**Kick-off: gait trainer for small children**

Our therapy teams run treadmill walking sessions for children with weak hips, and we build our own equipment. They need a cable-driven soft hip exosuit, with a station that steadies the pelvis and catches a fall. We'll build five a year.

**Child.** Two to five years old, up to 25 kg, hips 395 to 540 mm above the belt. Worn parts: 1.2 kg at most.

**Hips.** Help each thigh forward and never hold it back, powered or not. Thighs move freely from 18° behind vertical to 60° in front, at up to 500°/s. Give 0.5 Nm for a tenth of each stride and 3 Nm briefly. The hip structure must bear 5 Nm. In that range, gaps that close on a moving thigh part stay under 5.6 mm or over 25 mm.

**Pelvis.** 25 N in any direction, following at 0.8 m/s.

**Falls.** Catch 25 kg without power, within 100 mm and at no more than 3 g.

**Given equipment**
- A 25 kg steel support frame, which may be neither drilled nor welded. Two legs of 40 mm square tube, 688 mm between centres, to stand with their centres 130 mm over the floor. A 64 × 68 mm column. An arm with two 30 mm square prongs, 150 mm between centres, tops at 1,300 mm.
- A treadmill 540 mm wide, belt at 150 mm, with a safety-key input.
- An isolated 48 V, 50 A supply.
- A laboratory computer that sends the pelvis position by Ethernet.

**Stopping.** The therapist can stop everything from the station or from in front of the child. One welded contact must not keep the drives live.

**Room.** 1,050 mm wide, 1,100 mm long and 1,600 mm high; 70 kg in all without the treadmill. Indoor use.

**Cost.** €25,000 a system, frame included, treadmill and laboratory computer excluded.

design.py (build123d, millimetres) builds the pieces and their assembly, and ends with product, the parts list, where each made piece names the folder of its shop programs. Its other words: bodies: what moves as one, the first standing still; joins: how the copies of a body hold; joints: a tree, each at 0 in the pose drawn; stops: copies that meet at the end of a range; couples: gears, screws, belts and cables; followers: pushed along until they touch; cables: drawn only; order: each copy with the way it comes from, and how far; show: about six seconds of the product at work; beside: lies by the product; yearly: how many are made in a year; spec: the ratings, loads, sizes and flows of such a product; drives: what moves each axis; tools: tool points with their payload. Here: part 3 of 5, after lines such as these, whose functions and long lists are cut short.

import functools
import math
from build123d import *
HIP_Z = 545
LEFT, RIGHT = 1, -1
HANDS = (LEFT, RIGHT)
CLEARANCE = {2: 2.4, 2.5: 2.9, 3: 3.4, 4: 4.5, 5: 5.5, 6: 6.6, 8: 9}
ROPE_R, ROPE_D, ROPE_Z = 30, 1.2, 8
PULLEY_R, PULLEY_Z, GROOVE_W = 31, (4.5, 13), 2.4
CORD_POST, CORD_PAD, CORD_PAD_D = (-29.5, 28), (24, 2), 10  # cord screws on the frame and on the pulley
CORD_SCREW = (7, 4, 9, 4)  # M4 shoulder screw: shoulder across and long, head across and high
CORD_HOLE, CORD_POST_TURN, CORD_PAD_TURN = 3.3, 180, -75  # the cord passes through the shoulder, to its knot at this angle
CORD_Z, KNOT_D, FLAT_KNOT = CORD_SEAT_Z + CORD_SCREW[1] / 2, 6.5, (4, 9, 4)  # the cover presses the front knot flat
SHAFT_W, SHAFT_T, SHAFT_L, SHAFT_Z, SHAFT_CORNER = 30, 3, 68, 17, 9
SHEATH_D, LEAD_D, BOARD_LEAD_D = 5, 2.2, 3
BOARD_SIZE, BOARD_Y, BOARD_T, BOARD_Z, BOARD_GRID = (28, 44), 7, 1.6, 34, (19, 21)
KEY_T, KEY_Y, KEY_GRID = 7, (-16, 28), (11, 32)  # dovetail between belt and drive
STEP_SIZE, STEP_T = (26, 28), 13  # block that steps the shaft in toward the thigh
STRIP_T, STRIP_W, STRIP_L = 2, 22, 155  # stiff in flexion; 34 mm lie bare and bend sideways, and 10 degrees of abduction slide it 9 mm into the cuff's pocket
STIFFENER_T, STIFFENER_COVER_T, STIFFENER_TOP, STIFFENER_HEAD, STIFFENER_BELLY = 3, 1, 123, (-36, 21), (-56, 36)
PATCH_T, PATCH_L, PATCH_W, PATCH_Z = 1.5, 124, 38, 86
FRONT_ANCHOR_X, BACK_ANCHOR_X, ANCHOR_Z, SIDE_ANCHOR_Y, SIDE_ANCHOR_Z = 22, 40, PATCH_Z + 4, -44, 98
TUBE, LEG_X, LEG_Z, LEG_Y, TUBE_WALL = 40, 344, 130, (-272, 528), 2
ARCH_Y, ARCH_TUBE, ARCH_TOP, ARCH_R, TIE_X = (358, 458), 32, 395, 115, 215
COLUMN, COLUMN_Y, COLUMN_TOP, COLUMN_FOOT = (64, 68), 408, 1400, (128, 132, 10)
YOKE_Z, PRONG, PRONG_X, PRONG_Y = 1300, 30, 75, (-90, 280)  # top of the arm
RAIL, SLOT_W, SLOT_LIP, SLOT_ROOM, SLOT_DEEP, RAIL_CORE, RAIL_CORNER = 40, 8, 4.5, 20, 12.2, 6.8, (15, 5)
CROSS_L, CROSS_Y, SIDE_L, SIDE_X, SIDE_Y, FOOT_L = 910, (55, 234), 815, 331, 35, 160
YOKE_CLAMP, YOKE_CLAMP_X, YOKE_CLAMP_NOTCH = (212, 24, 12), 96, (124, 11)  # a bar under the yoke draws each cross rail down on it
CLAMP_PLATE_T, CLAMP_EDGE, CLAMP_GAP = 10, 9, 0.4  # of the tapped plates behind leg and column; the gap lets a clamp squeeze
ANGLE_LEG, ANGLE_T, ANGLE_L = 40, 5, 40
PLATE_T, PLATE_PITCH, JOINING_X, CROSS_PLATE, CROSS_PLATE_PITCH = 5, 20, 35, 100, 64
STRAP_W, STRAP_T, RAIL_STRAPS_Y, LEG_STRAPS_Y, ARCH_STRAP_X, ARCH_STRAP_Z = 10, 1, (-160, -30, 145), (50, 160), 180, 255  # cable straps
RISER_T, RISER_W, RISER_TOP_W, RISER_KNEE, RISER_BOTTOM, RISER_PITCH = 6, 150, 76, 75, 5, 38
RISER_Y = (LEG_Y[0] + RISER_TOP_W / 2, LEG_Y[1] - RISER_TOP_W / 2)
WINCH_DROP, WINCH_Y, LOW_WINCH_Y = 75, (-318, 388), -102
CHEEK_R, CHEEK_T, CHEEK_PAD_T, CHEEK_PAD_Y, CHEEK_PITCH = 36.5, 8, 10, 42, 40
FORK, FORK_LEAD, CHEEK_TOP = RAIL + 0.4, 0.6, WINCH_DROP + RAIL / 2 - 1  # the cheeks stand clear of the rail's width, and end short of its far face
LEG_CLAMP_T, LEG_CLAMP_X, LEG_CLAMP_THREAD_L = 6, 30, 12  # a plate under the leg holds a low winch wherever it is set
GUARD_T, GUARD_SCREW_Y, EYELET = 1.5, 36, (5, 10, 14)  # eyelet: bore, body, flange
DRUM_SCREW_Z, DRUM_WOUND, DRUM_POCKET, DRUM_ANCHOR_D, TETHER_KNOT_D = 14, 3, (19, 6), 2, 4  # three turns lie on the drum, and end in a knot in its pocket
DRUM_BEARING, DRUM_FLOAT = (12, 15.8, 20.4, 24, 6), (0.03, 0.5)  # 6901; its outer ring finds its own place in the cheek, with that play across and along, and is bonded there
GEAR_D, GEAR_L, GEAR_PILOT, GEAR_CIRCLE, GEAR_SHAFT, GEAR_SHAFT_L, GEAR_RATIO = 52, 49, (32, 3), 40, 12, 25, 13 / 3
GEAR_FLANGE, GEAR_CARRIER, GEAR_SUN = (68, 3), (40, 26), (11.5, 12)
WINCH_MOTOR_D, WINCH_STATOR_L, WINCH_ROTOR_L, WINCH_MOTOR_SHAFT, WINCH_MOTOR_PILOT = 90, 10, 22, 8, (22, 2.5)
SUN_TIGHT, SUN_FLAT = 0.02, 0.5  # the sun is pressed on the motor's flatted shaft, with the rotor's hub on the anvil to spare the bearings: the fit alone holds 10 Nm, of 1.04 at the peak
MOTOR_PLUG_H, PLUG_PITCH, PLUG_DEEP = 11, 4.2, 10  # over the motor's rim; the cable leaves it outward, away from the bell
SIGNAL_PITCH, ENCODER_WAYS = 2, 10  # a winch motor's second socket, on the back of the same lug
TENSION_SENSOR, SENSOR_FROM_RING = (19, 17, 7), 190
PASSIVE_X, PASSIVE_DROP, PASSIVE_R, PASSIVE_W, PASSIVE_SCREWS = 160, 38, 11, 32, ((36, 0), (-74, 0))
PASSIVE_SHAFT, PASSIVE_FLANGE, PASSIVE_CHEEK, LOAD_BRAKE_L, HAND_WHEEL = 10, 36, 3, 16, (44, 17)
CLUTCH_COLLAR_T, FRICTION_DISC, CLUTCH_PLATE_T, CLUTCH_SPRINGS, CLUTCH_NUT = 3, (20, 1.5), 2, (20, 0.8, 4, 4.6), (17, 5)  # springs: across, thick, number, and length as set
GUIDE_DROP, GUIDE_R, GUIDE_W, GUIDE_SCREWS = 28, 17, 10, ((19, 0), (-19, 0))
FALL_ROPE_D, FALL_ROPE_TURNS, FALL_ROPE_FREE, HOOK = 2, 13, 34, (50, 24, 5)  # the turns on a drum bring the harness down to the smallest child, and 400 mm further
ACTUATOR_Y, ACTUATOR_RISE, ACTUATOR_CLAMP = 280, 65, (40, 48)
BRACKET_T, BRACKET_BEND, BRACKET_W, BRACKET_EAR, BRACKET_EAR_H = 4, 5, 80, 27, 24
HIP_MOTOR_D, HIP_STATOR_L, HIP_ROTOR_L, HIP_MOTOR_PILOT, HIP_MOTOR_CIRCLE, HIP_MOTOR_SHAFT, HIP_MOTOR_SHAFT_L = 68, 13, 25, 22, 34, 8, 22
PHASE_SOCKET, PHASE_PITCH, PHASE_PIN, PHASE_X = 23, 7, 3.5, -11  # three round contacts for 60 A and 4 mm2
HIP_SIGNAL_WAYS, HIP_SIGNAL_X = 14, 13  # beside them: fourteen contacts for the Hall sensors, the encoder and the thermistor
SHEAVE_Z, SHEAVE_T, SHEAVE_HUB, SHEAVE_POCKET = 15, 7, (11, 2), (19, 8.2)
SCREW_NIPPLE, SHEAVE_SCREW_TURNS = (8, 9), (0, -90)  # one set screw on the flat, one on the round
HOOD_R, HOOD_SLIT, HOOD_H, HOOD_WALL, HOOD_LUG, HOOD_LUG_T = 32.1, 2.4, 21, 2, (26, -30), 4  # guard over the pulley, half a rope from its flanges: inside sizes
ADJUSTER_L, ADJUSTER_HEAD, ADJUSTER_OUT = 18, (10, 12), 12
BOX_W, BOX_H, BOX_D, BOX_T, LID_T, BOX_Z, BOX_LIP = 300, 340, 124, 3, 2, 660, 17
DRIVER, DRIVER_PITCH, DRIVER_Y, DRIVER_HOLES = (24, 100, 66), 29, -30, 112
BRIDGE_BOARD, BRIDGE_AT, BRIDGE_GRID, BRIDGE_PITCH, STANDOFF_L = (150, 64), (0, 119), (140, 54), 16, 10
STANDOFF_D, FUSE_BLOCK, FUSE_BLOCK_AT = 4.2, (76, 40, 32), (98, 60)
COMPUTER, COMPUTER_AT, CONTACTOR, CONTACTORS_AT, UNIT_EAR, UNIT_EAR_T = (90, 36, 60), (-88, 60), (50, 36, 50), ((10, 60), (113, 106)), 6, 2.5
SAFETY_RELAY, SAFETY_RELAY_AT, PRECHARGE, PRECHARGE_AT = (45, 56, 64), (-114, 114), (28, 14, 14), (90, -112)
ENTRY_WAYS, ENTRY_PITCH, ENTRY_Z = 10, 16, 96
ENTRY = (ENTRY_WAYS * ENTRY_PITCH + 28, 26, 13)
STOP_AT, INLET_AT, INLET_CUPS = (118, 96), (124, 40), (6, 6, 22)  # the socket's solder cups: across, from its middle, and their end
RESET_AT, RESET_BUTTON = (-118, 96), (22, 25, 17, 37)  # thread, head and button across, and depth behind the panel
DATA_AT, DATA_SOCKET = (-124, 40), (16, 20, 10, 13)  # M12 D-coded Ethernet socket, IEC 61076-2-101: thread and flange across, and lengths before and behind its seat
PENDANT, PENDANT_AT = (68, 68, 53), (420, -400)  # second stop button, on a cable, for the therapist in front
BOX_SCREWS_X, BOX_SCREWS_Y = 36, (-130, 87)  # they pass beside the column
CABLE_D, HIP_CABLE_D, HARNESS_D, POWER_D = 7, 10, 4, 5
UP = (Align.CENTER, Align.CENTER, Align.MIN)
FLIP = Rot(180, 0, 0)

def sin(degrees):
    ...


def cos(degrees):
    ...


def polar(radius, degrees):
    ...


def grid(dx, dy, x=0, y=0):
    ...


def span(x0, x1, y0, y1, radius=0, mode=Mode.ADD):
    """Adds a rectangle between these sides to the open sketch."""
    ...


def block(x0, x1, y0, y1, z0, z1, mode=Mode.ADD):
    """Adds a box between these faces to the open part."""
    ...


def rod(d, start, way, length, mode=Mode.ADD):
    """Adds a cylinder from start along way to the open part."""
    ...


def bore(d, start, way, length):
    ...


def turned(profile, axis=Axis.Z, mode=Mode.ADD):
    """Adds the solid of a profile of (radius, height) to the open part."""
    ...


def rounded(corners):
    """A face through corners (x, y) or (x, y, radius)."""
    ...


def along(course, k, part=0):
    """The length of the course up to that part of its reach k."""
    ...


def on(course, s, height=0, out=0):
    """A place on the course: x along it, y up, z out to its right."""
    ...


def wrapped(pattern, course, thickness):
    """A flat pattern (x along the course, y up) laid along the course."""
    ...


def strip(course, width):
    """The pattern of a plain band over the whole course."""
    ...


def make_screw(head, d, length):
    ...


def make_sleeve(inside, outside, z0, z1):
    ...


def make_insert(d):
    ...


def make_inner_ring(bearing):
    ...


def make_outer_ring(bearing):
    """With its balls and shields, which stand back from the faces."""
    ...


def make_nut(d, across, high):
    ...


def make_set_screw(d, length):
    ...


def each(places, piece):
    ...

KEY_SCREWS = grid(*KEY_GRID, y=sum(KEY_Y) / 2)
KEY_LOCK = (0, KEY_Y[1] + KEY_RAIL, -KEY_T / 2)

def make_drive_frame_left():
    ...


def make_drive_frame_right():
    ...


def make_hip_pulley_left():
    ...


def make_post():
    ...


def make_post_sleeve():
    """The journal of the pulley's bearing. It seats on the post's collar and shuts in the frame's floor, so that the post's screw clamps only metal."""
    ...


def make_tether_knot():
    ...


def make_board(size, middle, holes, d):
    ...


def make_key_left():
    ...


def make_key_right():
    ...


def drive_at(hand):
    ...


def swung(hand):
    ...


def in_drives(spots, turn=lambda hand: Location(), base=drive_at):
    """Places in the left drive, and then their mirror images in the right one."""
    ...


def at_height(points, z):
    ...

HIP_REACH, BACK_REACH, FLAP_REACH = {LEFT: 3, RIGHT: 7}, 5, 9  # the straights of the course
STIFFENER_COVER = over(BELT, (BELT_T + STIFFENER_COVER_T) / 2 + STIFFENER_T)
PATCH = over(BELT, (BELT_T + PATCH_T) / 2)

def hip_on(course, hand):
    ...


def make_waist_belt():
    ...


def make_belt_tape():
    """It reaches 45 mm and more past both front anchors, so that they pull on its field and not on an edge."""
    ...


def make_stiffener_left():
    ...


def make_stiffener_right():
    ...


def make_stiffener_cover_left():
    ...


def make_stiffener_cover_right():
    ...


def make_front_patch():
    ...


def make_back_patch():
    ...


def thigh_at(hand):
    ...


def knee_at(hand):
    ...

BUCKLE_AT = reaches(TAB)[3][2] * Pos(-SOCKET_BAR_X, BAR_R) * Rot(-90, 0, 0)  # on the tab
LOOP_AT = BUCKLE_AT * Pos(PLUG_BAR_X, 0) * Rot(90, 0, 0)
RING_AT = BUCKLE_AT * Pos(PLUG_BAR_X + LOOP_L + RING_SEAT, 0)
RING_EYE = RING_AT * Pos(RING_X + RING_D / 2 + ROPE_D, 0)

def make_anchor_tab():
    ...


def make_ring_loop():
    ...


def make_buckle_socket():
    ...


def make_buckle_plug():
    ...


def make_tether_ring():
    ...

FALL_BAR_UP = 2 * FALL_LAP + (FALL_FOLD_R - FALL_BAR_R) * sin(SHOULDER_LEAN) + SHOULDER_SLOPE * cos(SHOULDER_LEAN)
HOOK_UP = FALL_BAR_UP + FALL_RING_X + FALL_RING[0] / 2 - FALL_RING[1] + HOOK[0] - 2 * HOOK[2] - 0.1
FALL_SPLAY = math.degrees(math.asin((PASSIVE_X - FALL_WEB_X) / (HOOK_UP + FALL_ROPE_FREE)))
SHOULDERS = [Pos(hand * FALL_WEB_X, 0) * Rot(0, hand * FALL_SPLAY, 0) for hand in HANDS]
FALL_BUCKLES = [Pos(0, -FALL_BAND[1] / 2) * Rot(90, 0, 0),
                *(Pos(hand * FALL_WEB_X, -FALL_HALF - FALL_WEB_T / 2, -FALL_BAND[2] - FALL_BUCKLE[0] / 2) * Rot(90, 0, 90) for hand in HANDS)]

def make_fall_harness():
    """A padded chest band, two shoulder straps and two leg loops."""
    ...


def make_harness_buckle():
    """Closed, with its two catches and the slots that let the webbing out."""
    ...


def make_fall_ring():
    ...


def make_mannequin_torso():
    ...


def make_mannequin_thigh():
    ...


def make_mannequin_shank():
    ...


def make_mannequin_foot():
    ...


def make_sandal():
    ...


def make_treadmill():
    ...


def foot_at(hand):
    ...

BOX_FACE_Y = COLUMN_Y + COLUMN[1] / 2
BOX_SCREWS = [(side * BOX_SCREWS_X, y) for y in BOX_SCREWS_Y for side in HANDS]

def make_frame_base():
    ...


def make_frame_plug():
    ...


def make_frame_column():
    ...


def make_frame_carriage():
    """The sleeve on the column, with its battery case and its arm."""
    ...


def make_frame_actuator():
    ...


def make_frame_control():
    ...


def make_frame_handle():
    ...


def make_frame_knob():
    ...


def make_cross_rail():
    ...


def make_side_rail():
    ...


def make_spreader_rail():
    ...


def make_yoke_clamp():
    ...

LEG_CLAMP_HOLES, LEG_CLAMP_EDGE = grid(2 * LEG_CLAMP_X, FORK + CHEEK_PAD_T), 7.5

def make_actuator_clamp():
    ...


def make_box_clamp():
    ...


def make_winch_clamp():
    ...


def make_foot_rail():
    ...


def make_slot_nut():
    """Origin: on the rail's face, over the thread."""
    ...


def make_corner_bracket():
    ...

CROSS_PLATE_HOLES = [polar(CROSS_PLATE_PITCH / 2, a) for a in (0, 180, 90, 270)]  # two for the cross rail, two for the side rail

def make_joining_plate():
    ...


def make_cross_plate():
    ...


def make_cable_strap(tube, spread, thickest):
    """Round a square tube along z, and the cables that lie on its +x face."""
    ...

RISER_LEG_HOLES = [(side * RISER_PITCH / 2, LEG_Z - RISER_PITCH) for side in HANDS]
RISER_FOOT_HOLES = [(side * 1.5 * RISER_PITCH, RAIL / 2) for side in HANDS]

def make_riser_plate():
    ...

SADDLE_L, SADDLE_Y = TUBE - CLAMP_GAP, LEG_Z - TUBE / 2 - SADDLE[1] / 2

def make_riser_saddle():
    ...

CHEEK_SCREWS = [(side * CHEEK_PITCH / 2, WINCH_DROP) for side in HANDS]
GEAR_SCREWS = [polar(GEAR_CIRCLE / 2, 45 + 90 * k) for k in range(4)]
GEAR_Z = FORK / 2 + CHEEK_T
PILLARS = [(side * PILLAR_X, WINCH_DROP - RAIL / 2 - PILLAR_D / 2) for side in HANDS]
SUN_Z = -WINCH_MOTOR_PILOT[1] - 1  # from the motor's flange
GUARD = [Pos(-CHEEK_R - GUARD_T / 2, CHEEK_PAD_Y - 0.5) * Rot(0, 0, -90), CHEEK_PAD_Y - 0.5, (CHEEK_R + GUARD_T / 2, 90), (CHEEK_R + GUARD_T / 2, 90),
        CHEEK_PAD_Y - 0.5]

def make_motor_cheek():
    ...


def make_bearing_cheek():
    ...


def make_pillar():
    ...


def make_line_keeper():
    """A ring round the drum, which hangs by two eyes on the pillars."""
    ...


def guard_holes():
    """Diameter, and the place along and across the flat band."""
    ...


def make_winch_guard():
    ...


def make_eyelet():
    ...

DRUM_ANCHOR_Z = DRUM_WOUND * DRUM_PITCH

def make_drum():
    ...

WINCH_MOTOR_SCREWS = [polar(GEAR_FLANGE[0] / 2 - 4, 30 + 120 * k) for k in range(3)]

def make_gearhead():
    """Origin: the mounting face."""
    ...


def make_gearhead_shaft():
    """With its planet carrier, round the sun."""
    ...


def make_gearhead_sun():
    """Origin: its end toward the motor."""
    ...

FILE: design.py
def motor_stator(d, length, shaft, pilot, proud):
    """Adds the spigot, the flange and the winding of a flat motor to the open part."""
    inside = shaft / 2 + 0.05
    turned([(inside, -proud), (pilot / 2 - 0.4, -proud), (pilot / 2, 0.4 - proud), (pilot / 2, 0), (d / 2 - 1, 0), (d / 2, 1), (d / 2, length - 2),
            (d / 2 - 5, length - 2), (d / 2 - 5, length + 14), (inside, length + 14)])


def motor_socket(d, x, wide, z, sense, ways, pitch, rows=2):
    """Adds a keyed socket to the open part: on the motor's lug at height z, facing up or down."""
    low, top, face = d / 2 + 1.5, d / 2 + MOTOR_PLUG_H, z + sense * PLUG_DEEP
    block(x - wide / 2, x + wide / 2, low, top, z, face)
    block(x - wide / 2, x - wide / 2 + 1, top - 1, top, face - sense * PLUG_DEEP / 2, face, Mode.SUBTRACT)
    with BuildSketch(Plane.XY.offset(face)) as cavities:
        with Locations((x, (low + top) / 2)), GridLocations(pitch, pitch, ways // rows, rows):
            if rows == 1:
                Circle(PHASE_PIN / 2)
            else:
                Rectangle(0.7 * pitch, 0.7 * pitch)
    extrude(cavities.sketch, -2 * sense, mode=Mode.SUBTRACT)


def motor_rotor(d, start, length, shaft, tip):
    """Adds the bell and the shaft of a flat motor to the open part."""
    end = start + length
    turned([(0, tip), (shaft / 2 - 0.4, tip), (shaft / 2 - 0.01, tip + 0.4), (shaft / 2 - 0.01, start + 14.1), (d / 2 - 4.5, start + 14.1),
            (d / 2 - 4.5, start), (d / 2, start), (d / 2, end - 4), (d / 2 - 3, end - 1),
            (d / 6, end - 1), (d / 6, end), (0, end)])


def make_winch_stator():
    with BuildPart() as stator:
        motor_stator(WINCH_MOTOR_D, WINCH_STATOR_L, WINCH_MOTOR_SHAFT, *WINCH_MOTOR_PILOT)
        block(-13, 13, WINCH_MOTOR_D / 2 - 4, WINCH_MOTOR_D / 2 + MOTOR_PLUG_H, 0, WINCH_STATOR_L - 2)
        motor_socket(WINCH_MOTOR_D, 0, 22, WINCH_STATOR_L - 2, 1, 8, PLUG_PITCH)  # three phases and the Hall sensors, 9 A a contact
        motor_socket(WINCH_MOTOR_D, 0, ENCODER_WAYS + 4, 0, -1, ENCODER_WAYS, SIGNAL_PITCH)
        for at in WINCH_MOTOR_SCREWS:
            bore(3, (*at, 0), (0, 0, 1), 6)
    return stator.part


def make_winch_rotor():
    with BuildPart() as rotor:
        motor_rotor(WINCH_MOTOR_D, WINCH_STATOR_L, WINCH_ROTOR_L, WINCH_MOTOR_SHAFT, SUN_Z - GEAR_SUN[1])
        block(-WINCH_MOTOR_SHAFT, WINCH_MOTOR_SHAFT, WINCH_MOTOR_SHAFT / 2 - SUN_FLAT, WINCH_MOTOR_SHAFT, SUN_Z - GEAR_SUN[1], SUN_Z, Mode.SUBTRACT)
    return rotor.part


def make_tension_sensor():
    long, wide, thick = TENSION_SENSOR
    with BuildPart() as sensor:
        Box(wide, thick, long)
        fillet(sensor.edges().filter_by(Axis.Y), 2)
        rod(5, (0, 0, -long / 2 - 8), (0, 0, 1), long + 16)  # swaged rope ends
    return sensor.part


# Passive winch and guide pulley
def hanger(screws, wide, gap, thick, drop):
    """Adds a base with two cheeks to the open part."""
    with BuildSketch() as base:
        span(screws[1][0] - 8, screws[0][0] + 8, -wide / 2, wide / 2, 4)
        with Locations(*screws):
            Circle(CLEARANCE[6] / 2, mode=Mode.SUBTRACT)
    extrude(base.sketch, ANGLE_T)
    for side in HANDS:
        block(side * gap / 2, side * (gap / 2 + thick), -wide / 2, wide / 2, ANGLE_T, drop)
        rod(wide, (side * gap / 2, 0, drop), (side, 0, 0), thick)


# Along the winch's shaft, from the load brake: collar, friction disc, drum, friction disc, plate, springs and nut
CLUTCH_STACK = (CLUTCH_COLLAR_T, FRICTION_DISC[1], PASSIVE_W, FRICTION_DISC[1], CLUTCH_PLATE_T, CLUTCH_SPRINGS[3], CLUTCH_NUT[1])
CLUTCH_HALF = sum(CLUTCH_STACK) / 2
ON_SHAFT = [Pos(sum(CLUTCH_STACK[:k]) - CLUTCH_HALF, 0, PASSIVE_DROP) * Rot(0, 90, 0) for k in range(len(CLUTCH_STACK))]


def make_passive_winch():
    with BuildPart() as case:
        hanger(PASSIVE_SCREWS, RAIL, 2 * CLUTCH_HALF + 0.2, PASSIVE_CHEEK, PASSIVE_DROP)
        rod(RAIL - 4, (-CLUTCH_HALF - PASSIVE_CHEEK, 0, PASSIVE_DROP), (-1, 0, 0), LOAD_BRAKE_L)
        bore(PASSIVE_SHAFT + 0.1, (-2 * RAIL, 0, PASSIVE_DROP), (1, 0, 0), 4 * RAIL)
    return case.part


def make_passive_shaft():
    """With the clutch's collar and the hand wheel. Origin: the collar's back."""
    (wheel, wide), shaft, hub = HAND_WHEEL, PASSIVE_SHAFT / 2, -2 * PASSIVE_CHEEK - LOAD_BRAKE_L
    end = 2 * CLUTCH_HALF + PASSIVE_CHEEK
    with BuildPart() as axle:
        turned([(0, hub - wide), (wheel / 2 - 3, hub - wide), (wheel / 2, hub - wide + 3), (wheel / 2, hub), (shaft, hub), (shaft, 0), (PASSIVE_FLANGE / 2, 0),
                (PASSIVE_FLANGE / 2, CLUTCH_COLLAR_T), (shaft, CLUTCH_COLLAR_T), (shaft, end), (0, end)])
        for k in range(6):  # finger hollows
            bore(14, (*polar(wheel / 2 + 4, 60 * k), hub), (0, 0, -1), wide)
    return axle.part


def make_passive_drum():
    inside, barrel, flange = PASSIVE_SHAFT / 2 + 0.05, PASSIVE_R - FALL_ROPE_D / 2, PASSIVE_FLANGE / 2
    with BuildPart() as drum:
        turned([(inside, 0), (flange, 0), (flange, 2), (barrel, 2), (barrel, PASSIVE_W - 2), (flange, PASSIVE_W - 2), (flange, PASSIVE_W), (inside, PASSIVE_W)])
    return drum.part


def make_clutch_springs():
    """Disc springs, back to back, as they are set."""
    across, thick, count, long = CLUTCH_SPRINGS
    pitch, edges = long / count, (PASSIVE_SHAFT / 2 + 0.1, across / 2)
    with BuildPart() as springs:
        for k in range(count):
            low, high = edges[::(-1) ** (k + 1)]
            z0, z1 = k * pitch - 0.02 * (k > 0), (k + 1) * pitch
            turned([(low, z0), (high, z1 - thick), (high, z1), (low, z0 + thick)])
    return springs.part


def make_guide_block():
    with BuildPart() as guide:
        hanger(GUIDE_SCREWS, 24, GUIDE_W + 0.2, 2, GUIDE_DROP)
        rod(6, (-GUIDE_W / 2 - 3, 0, GUIDE_DROP), (1, 0, 0), GUIDE_W + 6)
    return guide.part


def make_guide_sheave():
    half, root = GUIDE_W / 2, GUIDE_R - FALL_ROPE_D / 2
    with BuildPart() as sheave:
        turned([(3.05, -half), (GUIDE_R + 3, -half), (GUIDE_R + 3, 1 - half), (root, -1.2), (root, 1.2), (GUIDE_R + 3, half - 1), (GUIDE_R + 3, half),
                (3.05, half)], Axis.X)
    return sheave.part


def make_snap_hook():
    """Origin: inside its upper bend."""
    long, wide, wire = HOOK
    with BuildPart() as hook:
        with BuildSketch(Plane.XZ):
            with Locations((0, wire - long / 2)):
                SlotOverall(long, wide, rotation=90)
                SlotOverall(long - 2 * wire, wide - 2 * wire, rotation=90, mode=Mode.SUBTRACT)
        extrude(amount=wire / 2, both=True)
        fillet(hook.edges().group_by(Axis.Y)[0] + hook.edges().group_by(Axis.Y)[-1], 0.4 * wire)
    return hook.part


# Hip actuator: z along the motor's shaft, toward the pulley; the bracket's inner face is z = 0
HIP_MOTOR_SCREWS = [polar(HIP_MOTOR_CIRCLE / 2, 90 + 120 * k) for k in range(3)]
BRACKET_SCREWS = grid(*ACTUATOR_CLAMP, y=-ACTUATOR_RISE)  # above and below the leg
HOOD_SCREWS = [(side * HOOD_LUG[0], HOOD_LUG[1]) for side in HANDS]
BRACKET_FLAT = BRACKET_W - 2 * BRACKET_BEND
EARS = [Pos(-BRACKET_W / 2 - BRACKET_T / 2, BRACKET_EAR) * Rot(0, 0, -90), BRACKET_EAR - BRACKET_BEND, (BRACKET_BEND + BRACKET_T / 2, 90), BRACKET_FLAT,
        (BRACKET_BEND + BRACKET_T / 2, 90), BRACKET_EAR - BRACKET_BEND]
EARS_AT = Rot(90, 0, 0)  # the course of the ears, in the bracket


def bracket_pattern(end):
    """From ear to ear over that length, and down from the motor's axis."""
    low, high, waist = -ROPE_R + BRACKET_EAR_H / 2, -ROPE_R - BRACKET_EAR_H / 2, BRACKET_FLAT / 2 - 3
    side = [(end / 2, high, 4), (end / 2, low, 4), (waist, low, 2), (waist, ACTUATOR_RISE + ACTUATOR_CLAMP[1] / 2 + CLAMP_EDGE, 4)]
    return rounded([(end / 2 + x, y, r) for x, y, r in (*side, *((-x, y, r) for x, y, r in reversed(side)))])


def make_motor_bracket():
    with BuildPart() as bracket:
        add(wrapped(bracket_pattern(along(EARS, -1, 1)), EARS, BRACKET_T).moved(EARS_AT))
        for d, holes in ((HIP_MOTOR_PILOT + 0.2, [(0, 0)]), (CLEARANCE[4], HIP_MOTOR_SCREWS), (CLEARANCE[6], BRACKET_SCREWS), (3, HOOD_SCREWS)):
            for at in holes:
                bore(d, (*at, 0), (0, 0, -1), BRACKET_T)
        bore(6, (-BRACKET_W, ROPE_R, SHEAVE_Z), (1, 0, 0), 2 * BRACKET_W)  # either ear takes the adjuster
    return bracket.part


def sheave_profile():
    (hub, start), low, high, root = SHEAVE_HUB, SHEAVE_Z - SHEAVE_T / 2, SHEAVE_Z + SHEAVE_T / 2, ROPE_R - ROPE_D / 2
    return [(HIP_MOTOR_SHAFT / 2, start), (hub, start), (hub, low), (PULLEY_R + 0.5, low), (PULLEY_R + 0.5, SHEAVE_Z - 1.5), (root, SHEAVE_Z - 1.5),
            (root, SHEAVE_Z + 1.5),
            (PULLEY_R + 0.5, SHEAVE_Z + 1.5), (PULLEY_R + 0.5, high), (HIP_MOTOR_SHAFT / 2, high)]


SHEAVE_SCREW_Z = (SHEAVE_HUB[1] + SHEAVE_Z - SHEAVE_T / 2) / 2


def make_motor_pulley():
    with BuildPart() as pulley:
        turned(sheave_profile())
        for turn in SHEAVE_SCREW_TURNS:
            bore(5, (0, 0, SHEAVE_SCREW_Z), (*polar(1, 90 + turn), 0), SHEAVE_HUB[0])
        bore(SHEAVE_POCKET[1], (0, -SHEAVE_POCKET[0], 0), (0, 0, 1), 2 * SHEAVE_Z)  # for the screw nipple
        bore(2.5, (0, -SHEAVE_POCKET[0], SHEAVE_Z), (0, -1, 0), PULLEY_R)
    return pulley.part


def make_screw_nipple():
    across, long = SCREW_NIPPLE
    with BuildPart() as nipple:
        Cylinder(across / 2, long)
        bore(2, (0, -across, 0), (0, 1, 0), 2 * across)
        with BuildSketch(Plane.XY.offset(long / 2)):  # socket of its clamping screw
            RegularPolygon(1, 6, major_radius=False)
        extrude(amount=-2, mode=Mode.SUBTRACT)
    return nipple.part


def make_pulley_guard():
    """Keeps fingers out of the nip, and a slack rope in its groove."""
    with BuildPart() as guard:
        with BuildSketch():
            for x, y in HOOD_SCREWS:
                SlotCenterPoint((0.85 * x, 0.85 * y), (x, y), 9)
        extrude(amount=HOOD_LUG_T)
        Cylinder(HOOD_R + HOOD_WALL, HOOD_H + HOOD_WALL, align=UP)
        fillet(guard.edges().group_by(Axis.Z)[-1], 1.5)
        Cylinder(HOOD_R, HOOD_H, align=UP, mode=Mode.SUBTRACT)
        with BuildSketch(Plane.YZ):  # it goes on over the rope, which leaves on either side
            with Locations((ROPE_R, 0)):
                SlotCenterToCenter(2 * SHEAVE_Z, HOOD_SLIT, rotation=90)
        extrude(amount=BRACKET_W / 2, both=True, mode=Mode.SUBTRACT)
        for at in HOOD_SCREWS:
            bore(CLEARANCE[3], (*at, 0), (0, 0, 1), HOOD_LUG_T)
    return guard.part


def make_hip_stator():
    with BuildPart() as stator:
        motor_stator(HIP_MOTOR_D, HIP_STATOR_L, HIP_MOTOR_SHAFT, HIP_MOTOR_PILOT, BRACKET_T - 1)
        block(-24, 24, HIP_MOTOR_D / 2 - 12, HIP_MOTOR_D / 2 + MOTOR_PLUG_H, 0, HIP_STATOR_L - 2)
        motor_socket(HIP_MOTOR_D, PHASE_X, PHASE_SOCKET, HIP_STATOR_L - 2, 1, 3, PHASE_PITCH, 1)
        motor_socket(HIP_MOTOR_D, HIP_SIGNAL_X, HIP_SIGNAL_WAYS + 4, HIP_STATOR_L - 2, 1, HIP_SIGNAL_WAYS, SIGNAL_PITCH)
        for at in HIP_MOTOR_SCREWS:
            bore(4, (*at, 0), (0, 0, 1), 8)
    return stator.part


def make_hip_rotor():
    with BuildPart() as rotor:
        motor_rotor(HIP_MOTOR_D, HIP_STATOR_L, HIP_ROTOR_L, HIP_MOTOR_SHAFT, -HIP_MOTOR_SHAFT_L)
        block(-HIP_MOTOR_SHAFT, HIP_MOTOR_SHAFT, HIP_MOTOR_SHAFT / 2 - 0.5, HIP_MOTOR_SHAFT, -HIP_MOTOR_SHAFT_L, -5, Mode.SUBTRACT)
    return rotor.part

def make_adjuster():
    across, long = ADJUSTER_HEAD
    with BuildPart() as adjuster:
        turned([(1.1, -ADJUSTER_L), (3, -ADJUSTER_L), (3, 0), (across / 2, 0), (across / 2, long), (SHEATH_D / 2 + 0.1, long), (SHEATH_D / 2 + 0.1, 3), (1.1, 3)])
    return adjuster.part


# Controller box. The tray is back, top and bottom, with a lip on each; the lid is front and sides
BOX_R, LID_R = 1.5 * BOX_T, 1.5 * LID_T  # of the middle of the sheet
LIP_FLAT, WALL_FLAT = BOX_LIP - BOX_T / 2 - BOX_R, BOX_D - BOX_T - 2 * BOX_R
TRAY = [Pos(BOX_H / 2 - BOX_LIP, BOX_D - BOX_T / 2), LIP_FLAT, (BOX_R, -90), WALL_FLAT, (BOX_R, -90), BOX_H - BOX_T - 2 * BOX_R, (BOX_R, -90), WALL_FLAT,
        (BOX_R, -90), LIP_FLAT]
TRAY_AT = Plane((0, 0, 0), (0, 1, 0), (1, 0, 0)).location
LID_SIDE = BOX_D + LID_T / 2 - LID_R
LID_HALF = BOX_W / 2 + LID_T + 0.5
LID = [Pos(-LID_HALF - LID_T / 2, 0) * Rot(0, 0, 90), LID_SIDE, (LID_R, -90), 2 * LID_HALF + LID_T - 2 * LID_R, (LID_R, -90), LID_SIDE]
LID_AT = Rot(90, 0, 0)
DRIVER_X = [(k - 3.5) * DRIVER_PITCH for k in range(8)]
ENTRY_X = [(k - (ENTRY_WAYS - 1) / 2) * ENTRY_PITCH for k in range(ENTRY_WAYS)]
DRIVER_SCREWS = [(x, DRIVER_Y + side * DRIVER_HOLES / 2) for x in DRIVER_X for side in HANDS]
UNITS = ((COMPUTER, COMPUTER_AT), *((CONTACTOR, at) for at in CONTACTORS_AT), (FUSE_BLOCK, FUSE_BLOCK_AT), (SAFETY_RELAY, SAFETY_RELAY_AT), (PRECHARGE, PRECHARGE_AT))
UNIT_SCREWS = [(x + side * (size[0] / 2 + UNIT_EAR), y) for size, (x, y) in UNITS for side in HANDS]
BRIDGE_SCREWS = grid(*BRIDGE_GRID)
STANDOFFS = grid(*BRIDGE_GRID, *BRIDGE_AT)
LID_SCREWS = grid(BOX_W - 40, BOX_H - 2 * BOX_LIP + 12)
ENTRY_SCREW_X, ENTRY_WINDOW = ENTRY[0] / 2 - 7, (ENTRY_WAYS * ENTRY_PITCH, 14)
WALL_HOLES = {1: ((STOP_AT, 22.3), (RESET_AT, 22.3)), -1: ((INLET_AT, 28.2), (DATA_AT, 16.2))}  # in the top and in the bottom
FEEDBACK_PLUG_Y, MOTOR_PLUG_Y, BUS_PLUG_Y, POWER_PLUG_Y, PLUG_H = -45, -29, 0, 31, 6  # on a driver
BRIDGE_PLUG_Y, BRIDGE_HEADER = 24, (-44, -25)
VENT, VENTS = (4, 50), [(z, y) for z in range(24, 96, 12) for y in (-70, 70)]


def make_box_tray():
    with BuildPart() as tray:
        add(wrapped(strip(TRAY, BOX_W), TRAY, BOX_T).moved(TRAY_AT))
        for d, holes in ((3, (*DRIVER_SCREWS, *UNIT_SCREWS)), (STANDOFF_D, STANDOFFS), (CLEARANCE[6], BOX_SCREWS)):
            for at in holes:
                bore(d, (*at, 0), (0, 0, 1), BOX_T)
        for at in LID_SCREWS:
            bore(3, (*at, BOX_D), (0, 0, -1), BOX_T)
        for side, holes in WALL_HOLES.items():
            wall, inward = side * BOX_H / 2, (0, -side, 0)
            for (x, z), d in holes:
                bore(d, (x, wall, z), inward, BOX_T)
            block(-ENTRY_WINDOW[0] / 2, ENTRY_WINDOW[0] / 2, wall, wall - side * BOX_T, ENTRY_Z - ENTRY_WINDOW[1] / 2, ENTRY_Z + ENTRY_WINDOW[1] / 2, Mode.SUBTRACT)
            for hand in HANDS:
                bore(3, (hand * ENTRY_SCREW_X, wall, ENTRY_Z), inward, BOX_T)
    return tray.part


def make_box_lid():
    with BuildPart() as lid:
        add(wrapped(strip(LID, BOX_H), LID, LID_T).moved(LID_AT))
        for at in LID_SCREWS:
            bore(CLEARANCE[3], (*at, BOX_D), (0, 0, 1), LID_T)
        with BuildSketch(Plane.YZ):
            with Locations(*[(y, z) for z, y in VENTS]):
                SlotOverall(VENT[1], VENT[0])
        extrude(amount=BOX_W, both=True, mode=Mode.SUBTRACT)
    return lid.part


def eared(size, ears):
    """A cased unit with a base that is screwed down at these places."""
    with BuildPart() as unit:
        Box(*size, align=UP)
        fillet(unit.edges().filter_by(Axis.Z), 2)
        with BuildSketch():
            SlotCenterToCenter(math.dist(*ears), 10, rotation=90 * (ears[0][0] == 0))
            with Locations(*ears):
                Circle(CLEARANCE[3] / 2, mode=Mode.SUBTRACT)
        extrude(amount=UNIT_EAR_T)
    return unit.part


def make_servo_driver():
    with BuildPart() as driver:
        add(eared(DRIVER, [(0, side * DRIVER_HOLES / 2) for side in HANDS]))
        for y, wide, long in ((FEEDBACK_PLUG_Y, 18, 6), (MOTOR_PLUG_Y, 12, 22), (BUS_PLUG_Y, 12, 16), (POWER_PLUG_Y, 12, 22)):
            block(-wide / 2, wide / 2, y - long / 2, y + long / 2, DRIVER[2], DRIVER[2] + PLUG_H)
    return driver.part


def make_cased_unit(size):
    return eared(size, [(side * (size[0] / 2 + UNIT_EAR), 0) for side in HANDS])


def make_bridge_board():
    return make_board(BRIDGE_BOARD, (0, 0), BRIDGE_SCREWS, 3.2)


def make_cable_entry(cables):
    """Each grommet grips its cable; the row is the same from both ends, and a way of size 0 is blanked."""
    with BuildPart() as entry:
        with BuildSketch():
            RectangleRounded(*ENTRY[:2], 4)
            for x, d in zip(ENTRY_X, (*cables, *reversed(cables))):
                if d:
                    with Locations((x, 0)):
                        Circle(d / 2, mode=Mode.SUBTRACT)
            with GridLocations(2 * ENTRY_SCREW_X, 0, 2, 1):
                Circle(CLEARANCE[3] / 2, mode=Mode.SUBTRACT)
        extrude(amount=ENTRY[2])
    return entry.part


MUSHROOM = [(14.75, 0), (14.75, 11), (9, 11), (9, 20), (20, 22), (20, 32), (14, 39), (0, 39)]
PENDANT_GLAND = (15, 18, 20)  # across, long, and over the floor


def make_stop_button():
    with BuildPart() as button:
        turned([(0, -40), (10.5, -40), (10.5, -13), (11, -13), (11, 0), *MUSHROOM])
    return button.part


def make_stop_pendant():
    across, long, high = PENDANT_GLAND
    with BuildPart() as case:
        Box(*PENDANT, align=UP)
        fillet(case.edges().filter_by(Axis.Z), 6)
        fillet(case.edges().group_by(Axis.Z)[-1], 3)
        rod(across, (0, PENDANT[1] / 2, high), (0, 1, 0), long)
    return case.part


def make_pendant_button():
    with BuildPart() as button:
        turned([(0, 0), *MUSHROOM])
    return button.part


def make_inlet():
    with BuildPart() as inlet:
        turned([(0, -12), (14, -12), (14, 0), (17, 0), (17, 3), (14, 3), (14, 14), (12, 14), (12, 3), (0, 3)])
        for side in HANDS:
            rod(INLET_CUPS[0], (0, side * INLET_CUPS[1], 0), (0, 0, -1), INLET_CUPS[2])
    return inlet.part


def make_reset_button():
    barrel, head, button, deep = RESET_BUTTON
    with BuildPart() as switch:
        turned([(0, -deep), (barrel / 2 - 1, -deep), (barrel / 2 - 1, -16), (barrel / 2, -16), (barrel / 2, 0), (head / 2, 0), (head / 2, 1.4), (head / 2 - 0.8, 2.2),
                (button / 2, 2.2), (button / 2, 2.5), (0, 2.5)])
    return switch.part


def make_data_socket():
    """Fitted from behind. Origin: its flange's seat; the cable's plug screws into the M12 thread round the insert."""
    barrel, flange, front, back = DATA_SOCKET
    with BuildPart() as socket:
        turned([(0, -back), (4, -back), (4, 4 - back), (barrel / 2, 4 - back), (barrel / 2, -3), (flange / 2, -3), (flange / 2, 0), (barrel / 2, 0), (barrel / 2, front - 0.4),
                (barrel / 2 - 0.4, front), (6, front), (6, 1), (4.2, 1), (4.2, front - 0.5), (0, front - 0.5)])
        for at in grid(3.9, 3.9):
            bore(1, (*at, front), (0, 0, -1), 8)
    return socket.part


# Places of the off-board units
def standing(at, z_way, y_way):
    return Plane(at, Vector(y_way).cross(Vector(z_way)), z_way).location


TOP_RAIL_Z = YOKE_Z - PLATE_T - RAIL / 2
WINCHES = [at * Pos(0, 0, (RAIL - FORK) / 2) for at in (  # the motor cheek lies on the rail or leg
    *(standing((hand * SIDE_X, y, TOP_RAIL_Z - WINCH_DROP), (-hand, 0, 0), (0, 0, 1)) for y in WINCH_Y for hand in HANDS),
    *(standing((hand * LEG_X, LOW_WINCH_Y, LEG_Z + WINCH_DROP), (hand, 0, 0), (0, 0, -1)) for hand in HANDS))]
WINCH_CLAMPS = [at * Pos(0, WINCH_DROP + TUBE / 2) * Rot(-90, 0, 0) for at in WINCHES[4:]]
ACTUATORS = [standing((hand * (LEG_X + TUBE / 2), ACTUATOR_Y, LEG_Z + ACTUATOR_RISE), (-hand, 0, 0), (0, 0, 1)) for hand in HANDS]
BOX_AT = standing((0, BOX_FACE_Y, BOX_Z), (0, 1, 0), (0, 0, 1))
CHEEKS = (Pos(0, 0, FORK / 2), Rot(0, 180, 0) * Pos(0, 0, FORK / 2))
EYELET_AT = Pos(0, -CHEEK_R - GUARD_T, 0) * Rot(90, 0, 0)
MOTOR_AT = Pos(0, 0, -BRACKET_T) * Rot(0, 180, 0)
ADJUSTER_AT = [at * Pos(hand * (BRACKET_W / 2 + BRACKET_T), ROPE_R, SHEAVE_Z) * Rot(0, hand * 90, 0) for at, hand in zip(ACTUATORS, HANDS)]
RISERS = [standing((hand * LEG_X + side * TUBE / 2, y, 0), (side, 0, 0), (0, 0, 1)) for hand in HANDS for y in RISER_Y for side in HANDS]
END_TO_END = [Rot(0, 0, turn) * Pos(PLATE_PITCH / 2, 0) for turn in (0, 180)]  # a pair of slot nuts
CORNER_AT = Plane((0, CROSS_Y[1] - RAIL / 2, YOKE_Z), (0, -1, 0), (-1, 0, 0)).location
CORNER_BACK = [standing((0, CROSS_Y[1] - RAIL / 2, YOKE_Z + RAIL / 2), (0, -1, 0), (0, 0, 1)) * at for at in END_TO_END]
JOINING_PLATES = [standing((hand * JOINING_X, CROSS_Y[0] - RAIL / 2, YOKE_Z), (0, -1, 0), (0, 0, 1)) for hand in HANDS]
JOINING_NUTS = [plate * Pos(0, side * RAIL / 2) * at for side in HANDS for plate in JOINING_PLATES for at in END_TO_END]
CROSS_PLATES = [Pos(hand * SIDE_X, y, YOKE_Z - PLATE_T) for hand in HANDS for y in CROSS_Y]
RAIL_STRAPS = [Plane((hand * SIDE_X, y, TOP_RAIL_Z), (-hand, 0, 0), (0, 1, 0)).location for hand in HANDS for y in RAIL_STRAPS_Y]
LEG_STRAPS = [Plane((hand * LEG_X, y, LEG_Z), (hand, 0, 0), (0, 1, 0)).location for hand in HANDS for y in LEG_STRAPS_Y]
ARCH_STRAPS = [Plane((hand * x, ARCH_Y[1], z), (0, 1, 0), way).location for hand in HANDS for x, z,
        way in ((LEG_X, ARCH_STRAP_Z, (0, 0, 1)), (ARCH_STRAP_X, ARCH_TOP - ARCH_TUBE / 2, (1, 0, 0)))]
PASSIVE_WINCHES, GUIDES = ([standing((hand * PASSIVE_X, y, YOKE_Z), (0, 0, -1), (0, hand, 0)) for hand in HANDS] for y in reversed(CROSS_Y))
YOKE_CLAMPS = [standing((0, y + YOKE_CLAMP[2] / 2, YOKE_Z - thick), (0, -1, 0), (0, 0, 1)) for y, thick in zip(CROSS_Y, (PRONG, TUBE))]
YOKE_CLAMP_SCREWS = [Pos(hand * YOKE_CLAMP_X, -YOKE_CLAMP[1], YOKE_CLAMP[2] / 2) * Rot(90, 0, 0) for hand in HANDS]
YOKE_NUTS = [standing((hand * YOKE_CLAMP_X, y, YOKE_Z), (0, 0, -1), (0, hand, 0)) for y in CROSS_Y for hand in HANDS]
WALLS = [BOX_AT * standing((0, side * BOX_H / 2, 0), (0, side, 0), (0, 0, 1)) for side in HANDS]


def within(outer, inner):
    return [a * b for a in outer for b in inner]


def flat_at(points, z, turn=Location()):
    return [Pos(x, y, z) * turn for x, y in points]


def anchor_on(course, s, height, out, pull):
    """A tab's foot on the belt, turned toward the point that pulls it."""
    foot = Pos(0, 0, HIP_Z) * on(course, s, height, out)
    target = (foot.inverse() * Pos(pull)).position
    return foot * Rot(0, 0, math.degrees(math.atan2(target.Y, target.X))) * Rot(90, 0, 0)


EYELETS = [(at * EYELET_AT).position for at in WINCHES]
ANCHORS = [anchor_on(*spot, eyelet) for eyelet, spot in zip(EYELETS, (
    *((PATCH, along(PATCH, FLAP_REACH, 0.5) + hand * FRONT_ANCHOR_X, ANCHOR_Z, PATCH_T / 2) for hand in HANDS),
    *((PATCH, along(PATCH, BACK_REACH, 0.5) - hand * BACK_ANCHOR_X, ANCHOR_Z, PATCH_T / 2) for hand in HANDS),
    *((STIFFENER_COVER, hip_on(STIFFENER_COVER, hand) + hand * SIDE_ANCHOR_Y, SIDE_ANCHOR_Z, STIFFENER_COVER_T / 2) for hand in HANDS)))]
HARNESS_AT = Pos(0, CROSS_Y[0] - GUIDE_R, YOKE_Z - GUIDE_DROP - GUIDE_R / 3 - (HOOK_UP + FALL_ROPE_FREE) * cos(FALL_SPLAY))
HOOKS = [HARNESS_AT * at * Pos(0, 0, HOOK_UP) * Rot(0, 0, 90) for at in SHOULDERS]
RING_EYES = [(at * RING_EYE).position for at in ANCHORS]
SENSORS = [Plane(ring + (eyelet - ring).normalized() * SENSOR_FROM_RING, (eyelet - ring).cross(Vector(0, 0, 1)), eyelet - ring).location for ring,
        eyelet in zip(RING_EYES, EYELETS)]

ALONG_X = lambda hand: Rot(0, hand * 90, 0)  # a turned piece's z, to the rear of a drive
FROM_ABOVE = lambda hand: Rot(-90, 0, 0)
FROM_BEHIND = lambda hand: FLIP
BELT_AT = Pos(0, 0, HIP_Z)
STRIP_Z = SHAFT_Z - STEP_T - STRIP_T


def from_cord_screw(at, turn, distance):
    return at[0] + distance * cos(turn), at[1] + distance * sin(turn), CORD_Z


FRAME_KNOT = from_cord_screw(CORD_POST, CORD_POST_TURN, (CORD_SCREW[0] + FLAT_KNOT[0]) / 2)
PULLEY_KNOT = from_cord_screw(CORD_PAD, CORD_PAD_TURN, (CORD_SCREW[2] + KNOT_D) / 2)


if __name__ == "__main__":
    assembly = Compound(children=[
        Location() * make_frame_base(),  # Frame base-1
        *each([standing((hand * LEG_X, y, LEG_Z), (0, way, 0), (0, 0, 1)) for hand in HANDS for y, way in zip(LEG_Y, (-1, 1))], make_frame_plug()),  # Frame plug
        Location() * make_frame_column(),  # Frame column-1
        Location() * make_frame_carriage(),  # Frame carriage-1
        Location() * make_frame_actuator(),  # Frame actuator-1
        Location() * make_frame_control(),  # Frame control-1
        Location() * make_frame_handle(),  # Frame handle-1
        Pos(-COLUMN[0] / 2 - 16, COLUMN_Y + 80, YOKE_Z - TUBE / 2) * Rot(0, -90, 0) * make_frame_knob(),  # Frame knob-1
        *each(RISERS, make_riser_plate()),  # Riser plate
        *each(within(RISERS, [Pos(0, RAIL / 2, RISER_T + RAIL / 2) * Rot(0, 90, 0)]), make_foot_rail()),  # Foot rail
        *each(within(RISERS, flat_at(RISER_FOOT_HOLES, RISER_T, FLIP)), make_slot_nut()),  # Foot nut
        *each(within(RISERS, flat_at(RISER_FOOT_HOLES, 0, FLIP)), make_screw("button", 6, 16)),  # Foot screw
        *each(within(RISERS, flat_at(RISER_LEG_HOLES, RISER_T)), make_screw("button", 6, 16)),  # Riser screw
        *each(within(RISERS[::2], [Pos(0, SADDLE_Y, -SADDLE_L / 2)]), make_riser_saddle()),  # Riser saddle
        *each([Pos(0, y, YOKE_Z + RAIL / 2) * Rot(0, 90, 0) for y in CROSS_Y], make_cross_rail()),  # Cross rail
        *each([Pos(hand * SIDE_X, SIDE_Y, TOP_RAIL_Z) * Rot(90, 0, 0) for hand in HANDS], make_side_rail()),  # Side rail
        Pos(0, CROSS_Y[0], YOKE_Z - RAIL / 2) * Rot(0, 90, 0) * make_spreader_rail(),  # Spreader rail-1
        *each(YOKE_CLAMPS, make_yoke_clamp()),  # Yoke clamp
        *each(YOKE_NUTS, make_slot_nut()),  # Yoke nut
        *each(within(YOKE_CLAMPS[:1], YOKE_CLAMP_SCREWS), make_screw("cap", 6, 65)),  # Prong clamp screw
        *each(within(YOKE_CLAMPS[1:], YOKE_CLAMP_SCREWS), make_screw("cap", 6, 75)),  # Yoke clamp screw
        *each(JOINING_PLATES, make_joining_plate()),  # Joining plate
        *each(JOINING_NUTS, make_slot_nut()),  # Joining nut
        *each(within(JOINING_NUTS, [Pos(0, 0, PLATE_T)]), make_screw("button", 6, 16)),  # Joining screw
        CORNER_AT * make_corner_bracket(),  # Corner bracket-1
        *each(CORNER_BACK, make_slot_nut()),  # Bracket nut
        *each(within(CORNER_BACK, [Pos(0, 0, ANGLE_T)]), make_screw("button", 6, 16)),  # Bracket back screw
        *each(CROSS_PLATES, make_cross_plate()),  # Cross plate
        *each(within(CROSS_PLATES, flat_at(CROSS_PLATE_HOLES[:2], PLATE_T, FLIP)), make_slot_nut()),  # Cross rail nut
        *each(within(CROSS_PLATES, flat_at(CROSS_PLATE_HOLES[:2], 0, FLIP)), make_screw("button", 6, 16)),  # Cross rail screw
        *each(within(CROSS_PLATES, flat_at(CROSS_PLATE_HOLES[2:], 0, Rot(0, 0, 90))), make_slot_nut()),  # Side rail nut
        *each(within(CROSS_PLATES, flat_at(CROSS_PLATE_HOLES[2:], PLATE_T)), make_screw("button", 6, 16)),  # Side rail screw
        *each(RAIL_STRAPS + LEG_STRAPS, make_cable_strap(RAIL, CABLE_D, CABLE_D)),  # Cable strap
        *each(ARCH_STRAPS, make_cable_strap(ARCH_TUBE, ARCH_TUBE / 2 - 1, HIP_CABLE_D)),  # Arch strap
        *each(within(WINCHES, CHEEKS[:1]), make_motor_cheek()),  # Motor cheek
        *each(within(WINCHES, CHEEKS[1:]), make_bearing_cheek()),  # Bearing cheek
        *each(within(WINCHES, flat_at(PILLARS, 0)), make_pillar()),  # Pillar
        *each(within(WINCHES, within(CHEEKS, flat_at(PILLARS, CHEEK_PAD_T))), make_screw("sunk", 5, 16)),  # Pillar screw
        *each(WINCHES, make_line_keeper()),  # Line keeper
        *each(within(WINCHES[:4], flat_at(CHEEK_SCREWS, FORK / 2)), make_slot_nut()),  # Winch nut
        *each(within(WINCHES[:4], flat_at(CHEEK_SCREWS, FORK / 2 + CHEEK_PAD_T)), make_screw("button", 6, 20)),  # Winch screw
        *each(WINCH_CLAMPS, make_winch_clamp()),  # Winch clamp
        *each(within(WINCH_CLAMPS, flat_at(LEG_CLAMP_HOLES, LEG_CLAMP_T)), make_screw("button", 5, 16)),  # Winch clamp screw
        *each(within(WINCHES, [Pos(0, 0, GEAR_Z)]), make_gearhead()),  # Gearhead
        *each(within(WINCHES, [Pos(0, 0, GEAR_Z)]), make_gearhead_shaft()),  # Gearhead shaft
        *each(within(WINCHES, [Pos(0, 0, GEAR_Z + GEAR_L + SUN_Z)]), make_gearhead_sun()),  # Gearhead sun
        *each(within(WINCHES, flat_at(WINCH_MOTOR_SCREWS, GEAR_Z + GEAR_L - GEAR_FLANGE[1], FLIP)), make_screw("button", 3, 8)),  # Winch motor screw
        *each(within(WINCHES, [Pos(0, 0, GEAR_Z + GEAR_L)]), make_winch_stator()),  # Winch stator
        *each(within(WINCHES, [Pos(0, 0, GEAR_Z + GEAR_L)]), make_winch_rotor()),  # Winch rotor
        *each(within(WINCHES, flat_at(GEAR_SCREWS, FORK / 2, FLIP)), make_screw("button", 5, 16)),  # Gearhead screw
        *each(WINCHES, make_drum()),  # Drum
        *each(within(WINCHES, [Pos(0, GEAR_SHAFT / 2 - 1 + 8, DRUM_SCREW_Z) * Rot(-90, 0, 0)]), make_set_screw(5, 8)),  # Drum screw
        *each(within(WINCHES, [Pos(0, -DRUM_POCKET[0] - (DRUM_POCKET[1] - TETHER_KNOT_D) / 2, DRUM_ANCHOR_Z - TETHER_KNOT_D / 2)]), make_tether_knot()),  # Tether knot
        *each(within(WINCHES, [Pos(0, 0, -GEAR_Z)]), make_inner_ring(DRUM_BEARING)),  # Drum bearing inner
        *each(within(WINCHES, [Pos(0, 0, -GEAR_Z)]), make_outer_ring(DRUM_BEARING)),  # Drum bearing outer
        *each(WINCHES, make_winch_guard()),  # Winch guard
        *each(within(WINCHES, [on(GUARD, s, z, GUARD_T / 2) for _, s, z in guard_holes()[1:]]), make_screw("button", 3, 8)),  # Guard screw
        *each(within(WINCHES, [EYELET_AT]), make_eyelet()),  # Eyelet
        *each(SENSORS, make_tension_sensor()),  # Tension sensor
        *each(PASSIVE_WINCHES, make_passive_winch()),  # Passive winch
        *each(within(PASSIVE_WINCHES, ON_SHAFT[:1]), make_passive_shaft()),  # Passive shaft
        *each(within(PASSIVE_WINCHES, ON_SHAFT[1:4:2]), make_sleeve(FRICTION_DISC[0], PASSIVE_FLANGE, 0, FRICTION_DISC[1])),  # Friction disc
        *each(within(PASSIVE_WINCHES, ON_SHAFT[2:3]), make_passive_drum()),  # Passive drum
        *each(within(PASSIVE_WINCHES, ON_SHAFT[4:5]), make_sleeve(PASSIVE_SHAFT + 0.1, PASSIVE_FLANGE, 0, CLUTCH_PLATE_T)),  # Clutch plate
        *each(within(PASSIVE_WINCHES, ON_SHAFT[5:6]), make_clutch_springs()),  # Clutch springs
        *each(within(PASSIVE_WINCHES, ON_SHAFT[6:]), make_nut(PASSIVE_SHAFT, *CLUTCH_NUT)),  # Clutch nut
        *each(GUIDES, make_guide_block()),  # Guide block
        *each(within(GUIDES, [Pos(0, 0, GUIDE_DROP)]), make_guide_sheave()),  # Guide sheave
        *each(within(GUIDES, flat_at(GUIDE_SCREWS, 0)) + within(PASSIVE_WINCHES, flat_at(PASSIVE_SCREWS, 0)), make_slot_nut()),  # Hanger nut
        *each(within(GUIDES, flat_at(GUIDE_SCREWS, ANGLE_T)) + within(PASSIVE_WINCHES, flat_at(PASSIVE_SCREWS, ANGLE_T)), make_screw("button", 6, 16)),  # Hanger screw
        *each(HOOKS, make_snap_hook()),  # Snap hook
        HARNESS_AT * make_fall_harness(),  # Fall harness-1
        *each(within([HARNESS_AT], FALL_BUCKLES), make_harness_buckle()),  # Harness buckle
        *each([HARNESS_AT * at * Pos(0, 0, FALL_BAR_UP) * Rot(90, 0, 90) for at in SHOULDERS], make_fall_ring()),  # Fall ring
        *each(ACTUATORS, make_motor_bracket()),  # Motor bracket
        *each(within(ACTUATORS, [Pos(0, -ACTUATOR_RISE, TUBE)]), make_actuator_clamp()),  # Actuator clamp
        *each(within(ACTUATORS, flat_at(BRACKET_SCREWS, -BRACKET_T, FLIP)), make_screw("cap", 6, 55)),  # Actuator screw
        *each(within(ACTUATORS, [MOTOR_AT]), make_hip_stator()),  # Hip stator
        *each(within(ACTUATORS, [MOTOR_AT]), make_hip_rotor()),  # Hip rotor
        *each(within(ACTUATORS, flat_at(HIP_MOTOR_SCREWS, 0)), make_screw("button", 4, 10)),  # Hip motor screw
        *each(ACTUATORS, make_motor_pulley()),  # Motor pulley
        *each(within(ACTUATORS, [Rot(0, 0, turn) * Pos(0, HIP_MOTOR_SHAFT / 2 - flat + 6, SHEAVE_SCREW_Z) * Rot(-90, 0, 0) for turn, flat in zip(SHEAVE_SCREW_TURNS, (0.5, 0))]), make_set_screw(5, 6)),  # Motor pulley screw
        *each(within(ACTUATORS, [Pos(0, -SHEAVE_POCKET[0], SHEAVE_Z)]), make_screw_nipple()),  # Screw nipple
        *each(ACTUATORS, make_pulley_guard()),  # Pulley guard
        *each(within(ACTUATORS, flat_at(HOOD_SCREWS, HOOD_LUG_T)), make_screw("button", 3, 8)),  # Pulley guard screw
        *each(within(ADJUSTER_AT, [Pos(0, 0, ADJUSTER_OUT)]), make_adjuster()),  # Adjuster
        *each(ADJUSTER_AT, make_nut(6, 10, 3)),  # Adjuster nut
        BOX_AT * make_box_tray(),  # Box tray-1
        BOX_AT * make_box_lid(),  # Box lid-1
        *each([BOX_AT * Pos(0, y, -COLUMN[1] - CLAMP_PLATE_T) for y in BOX_SCREWS_Y], make_box_clamp()),  # Box clamp
        *each(within([BOX_AT], flat_at(BOX_SCREWS, BOX_T)), make_screw("cap", 6, 80)),  # Box screw
        *each(within([BOX_AT], flat_at(LID_SCREWS, BOX_D + LID_T)), make_screw("button", 3, 5)),  # Lid screw
        *each([BOX_AT * Pos(x, DRIVER_Y, BOX_T) for x in DRIVER_X[1:-1]], make_servo_driver()),  # Winch driver
        *each([BOX_AT * Pos(x, DRIVER_Y, BOX_T) for x in DRIVER_X[::7]], make_servo_driver()),  # Hip driver
        BOX_AT * Pos(*COMPUTER_AT, BOX_T) * make_cased_unit(COMPUTER),  # Computer-1
        *each(within([BOX_AT], flat_at(CONTACTORS_AT, BOX_T)), make_cased_unit(CONTACTOR)),  # Contactor
        BOX_AT * Pos(*SAFETY_RELAY_AT, BOX_T) * make_cased_unit(SAFETY_RELAY),  # Safety relay-1
        BOX_AT * Pos(*PRECHARGE_AT, BOX_T) * make_cased_unit(PRECHARGE),  # Precharge resistor-1
        BOX_AT * Pos(*FUSE_BLOCK_AT, BOX_T) * make_cased_unit(FUSE_BLOCK),  # Fuse block-1
        *each(within([BOX_AT], flat_at([*DRIVER_SCREWS, *UNIT_SCREWS], BOX_T + UNIT_EAR_T)), make_screw("button", 3, 5)),  # Unit screw
        *each(within([BOX_AT], flat_at(STANDOFFS, 0)), make_sleeve(3, STANDOFF_D, 0, STANDOFF_L)),  # Standoff
        BOX_AT * Pos(*BRIDGE_AT, STANDOFF_L) * make_bridge_board(),  # Bridge board-1
        *each(within([BOX_AT], flat_at(STANDOFFS, STANDOFF_L + BOARD_T)), make_screw("button", 3, 6)),  # Bridge board screw
        WALLS[0] * Pos(0, ENTRY_Z) * make_cable_entry((0, CABLE_D, CABLE_D, LEAD_D, LEAD_D)),  # Upper cable entry-1
        WALLS[1] * Pos(0, ENTRY_Z) * make_cable_entry((HARNESS_D, HIP_CABLE_D, CABLE_D, HARNESS_D, LEAD_D)),  # Lower cable entry-1
        *each(within(WALLS, flat_at([(hand * ENTRY_SCREW_X, ENTRY_Z) for hand in HANDS], ENTRY[2])), make_screw("button", 3, 16)),  # Entry screw
        WALLS[0] * Pos(-STOP_AT[0], STOP_AT[1]) * make_stop_button(),  # Stop button-1
        WALLS[0] * Pos(-STOP_AT[0], STOP_AT[1], -BOX_T) * make_sleeve(22, 29, -6, 0),  # Stop button nut-1
        WALLS[0] * Pos(-RESET_AT[0], RESET_AT[1]) * make_reset_button(),  # Reset button-1
        WALLS[0] * Pos(-RESET_AT[0], RESET_AT[1], -BOX_T - 3) * make_nut(RESET_BUTTON[0], 25, 3),  # Reset button nut-1
        Pos(*PENDANT_AT) * make_stop_pendant(),  # Stop pendant-1
        Pos(*PENDANT_AT, PENDANT[2]) * make_pendant_button(),  # Pendant button-1
        WALLS[1] * Pos(*INLET_AT) * make_inlet(),  # Supply socket-1
        WALLS[1] * Pos(*INLET_AT, -BOX_T - 3) * make_nut(28, 32, 3),  # Supply socket nut-1
        WALLS[1] * Pos(*DATA_AT, -BOX_T) * make_data_socket(),  # Data socket-1
        WALLS[1] * Pos(*DATA_AT) * make_nut(DATA_SOCKET[0], 19, 3),  # Data socket nut-1
        Location() * make_treadmill(),  # Treadmill-1
        BELT_AT * make_mannequin_torso(),  # Mannequin torso-1
        *[thigh_at(hand) * make_mannequin_thigh() for hand in HANDS],  # Mannequin thigh
        *[knee_at(hand) * make_mannequin_shank() for hand in HANDS],  # Mannequin shank
        *[foot_at(hand) * make_mannequin_foot() for hand in HANDS],  # Mannequin foot
        *[foot_at(hand) * make_sandal() for hand in HANDS],  # Mannequin sandal
        BELT_AT * make_waist_belt(),  # Waist belt-1
        BELT_AT * make_belt_tape(),  # Belt tape-1
        BELT_AT * make_stiffener_left(),  # Stiffener left-1
        BELT_AT * make_stiffener_right(),  # Stiffener right-1
        BELT_AT * make_stiffener_cover_left(),  # Stiffener cover left-1
        BELT_AT * make_stiffener_cover_right(),  # Stiffener cover right-1

        BELT_AT * make_front_patch(),  # Front patch-1
        BELT_AT * make_back_patch(),  # Back patch-1
        *each(ANCHORS, make_anchor_tab()),  # Anchor tab
        *each([at * BUCKLE_AT for at in ANCHORS], make_buckle_socket()),  # Buckle socket
        *each([at * BUCKLE_AT for at in ANCHORS], make_buckle_plug()),  # Buckle plug
        *each([at * LOOP_AT for at in ANCHORS], make_ring_loop()),  # Ring loop
        *each([at * RING_AT for at in ANCHORS], make_tether_ring()),  # Tether ring
        drive_at(LEFT) * make_key_left(),  # Mounting key left-1
        drive_at(RIGHT) * make_key_right(),  # Mounting key right-1
        *each(in_drives(at_height(KEY_SCREWS, -KEY_T), FROM_BEHIND), make_insert(3)),  # Key insert
        *each(in_drives(at_height(KEY_SCREWS, -KEY_T - STIFFENER_COVER_T - STIFFENER_T), FROM_BEHIND), make_screw("sunk", 3, 8)),  # Key screw
        *each(in_drives([(0, KEY_Y[1], KEY_LOCK[2])], FROM_ABOVE), make_insert(3)),  # Lock insert
        *each(in_drives([KEY_LOCK], FROM_ABOVE), make_screw("cap", 3, 10)),  # Lock screw
        drive_at(LEFT) * make_drive_frame_left(),  # Drive frame left-1
        drive_at(RIGHT) * make_drive_frame_right(),  # Drive frame right-1
        *each(in_drives([(0, 0, 0)]), make_post()),  # Post
        *each(in_drives([(0, 0, 0)]), make_post_sleeve()),  # Post sleeve
        swung(LEFT) * make_hip_pulley_left(),  # Hip pulley left-1
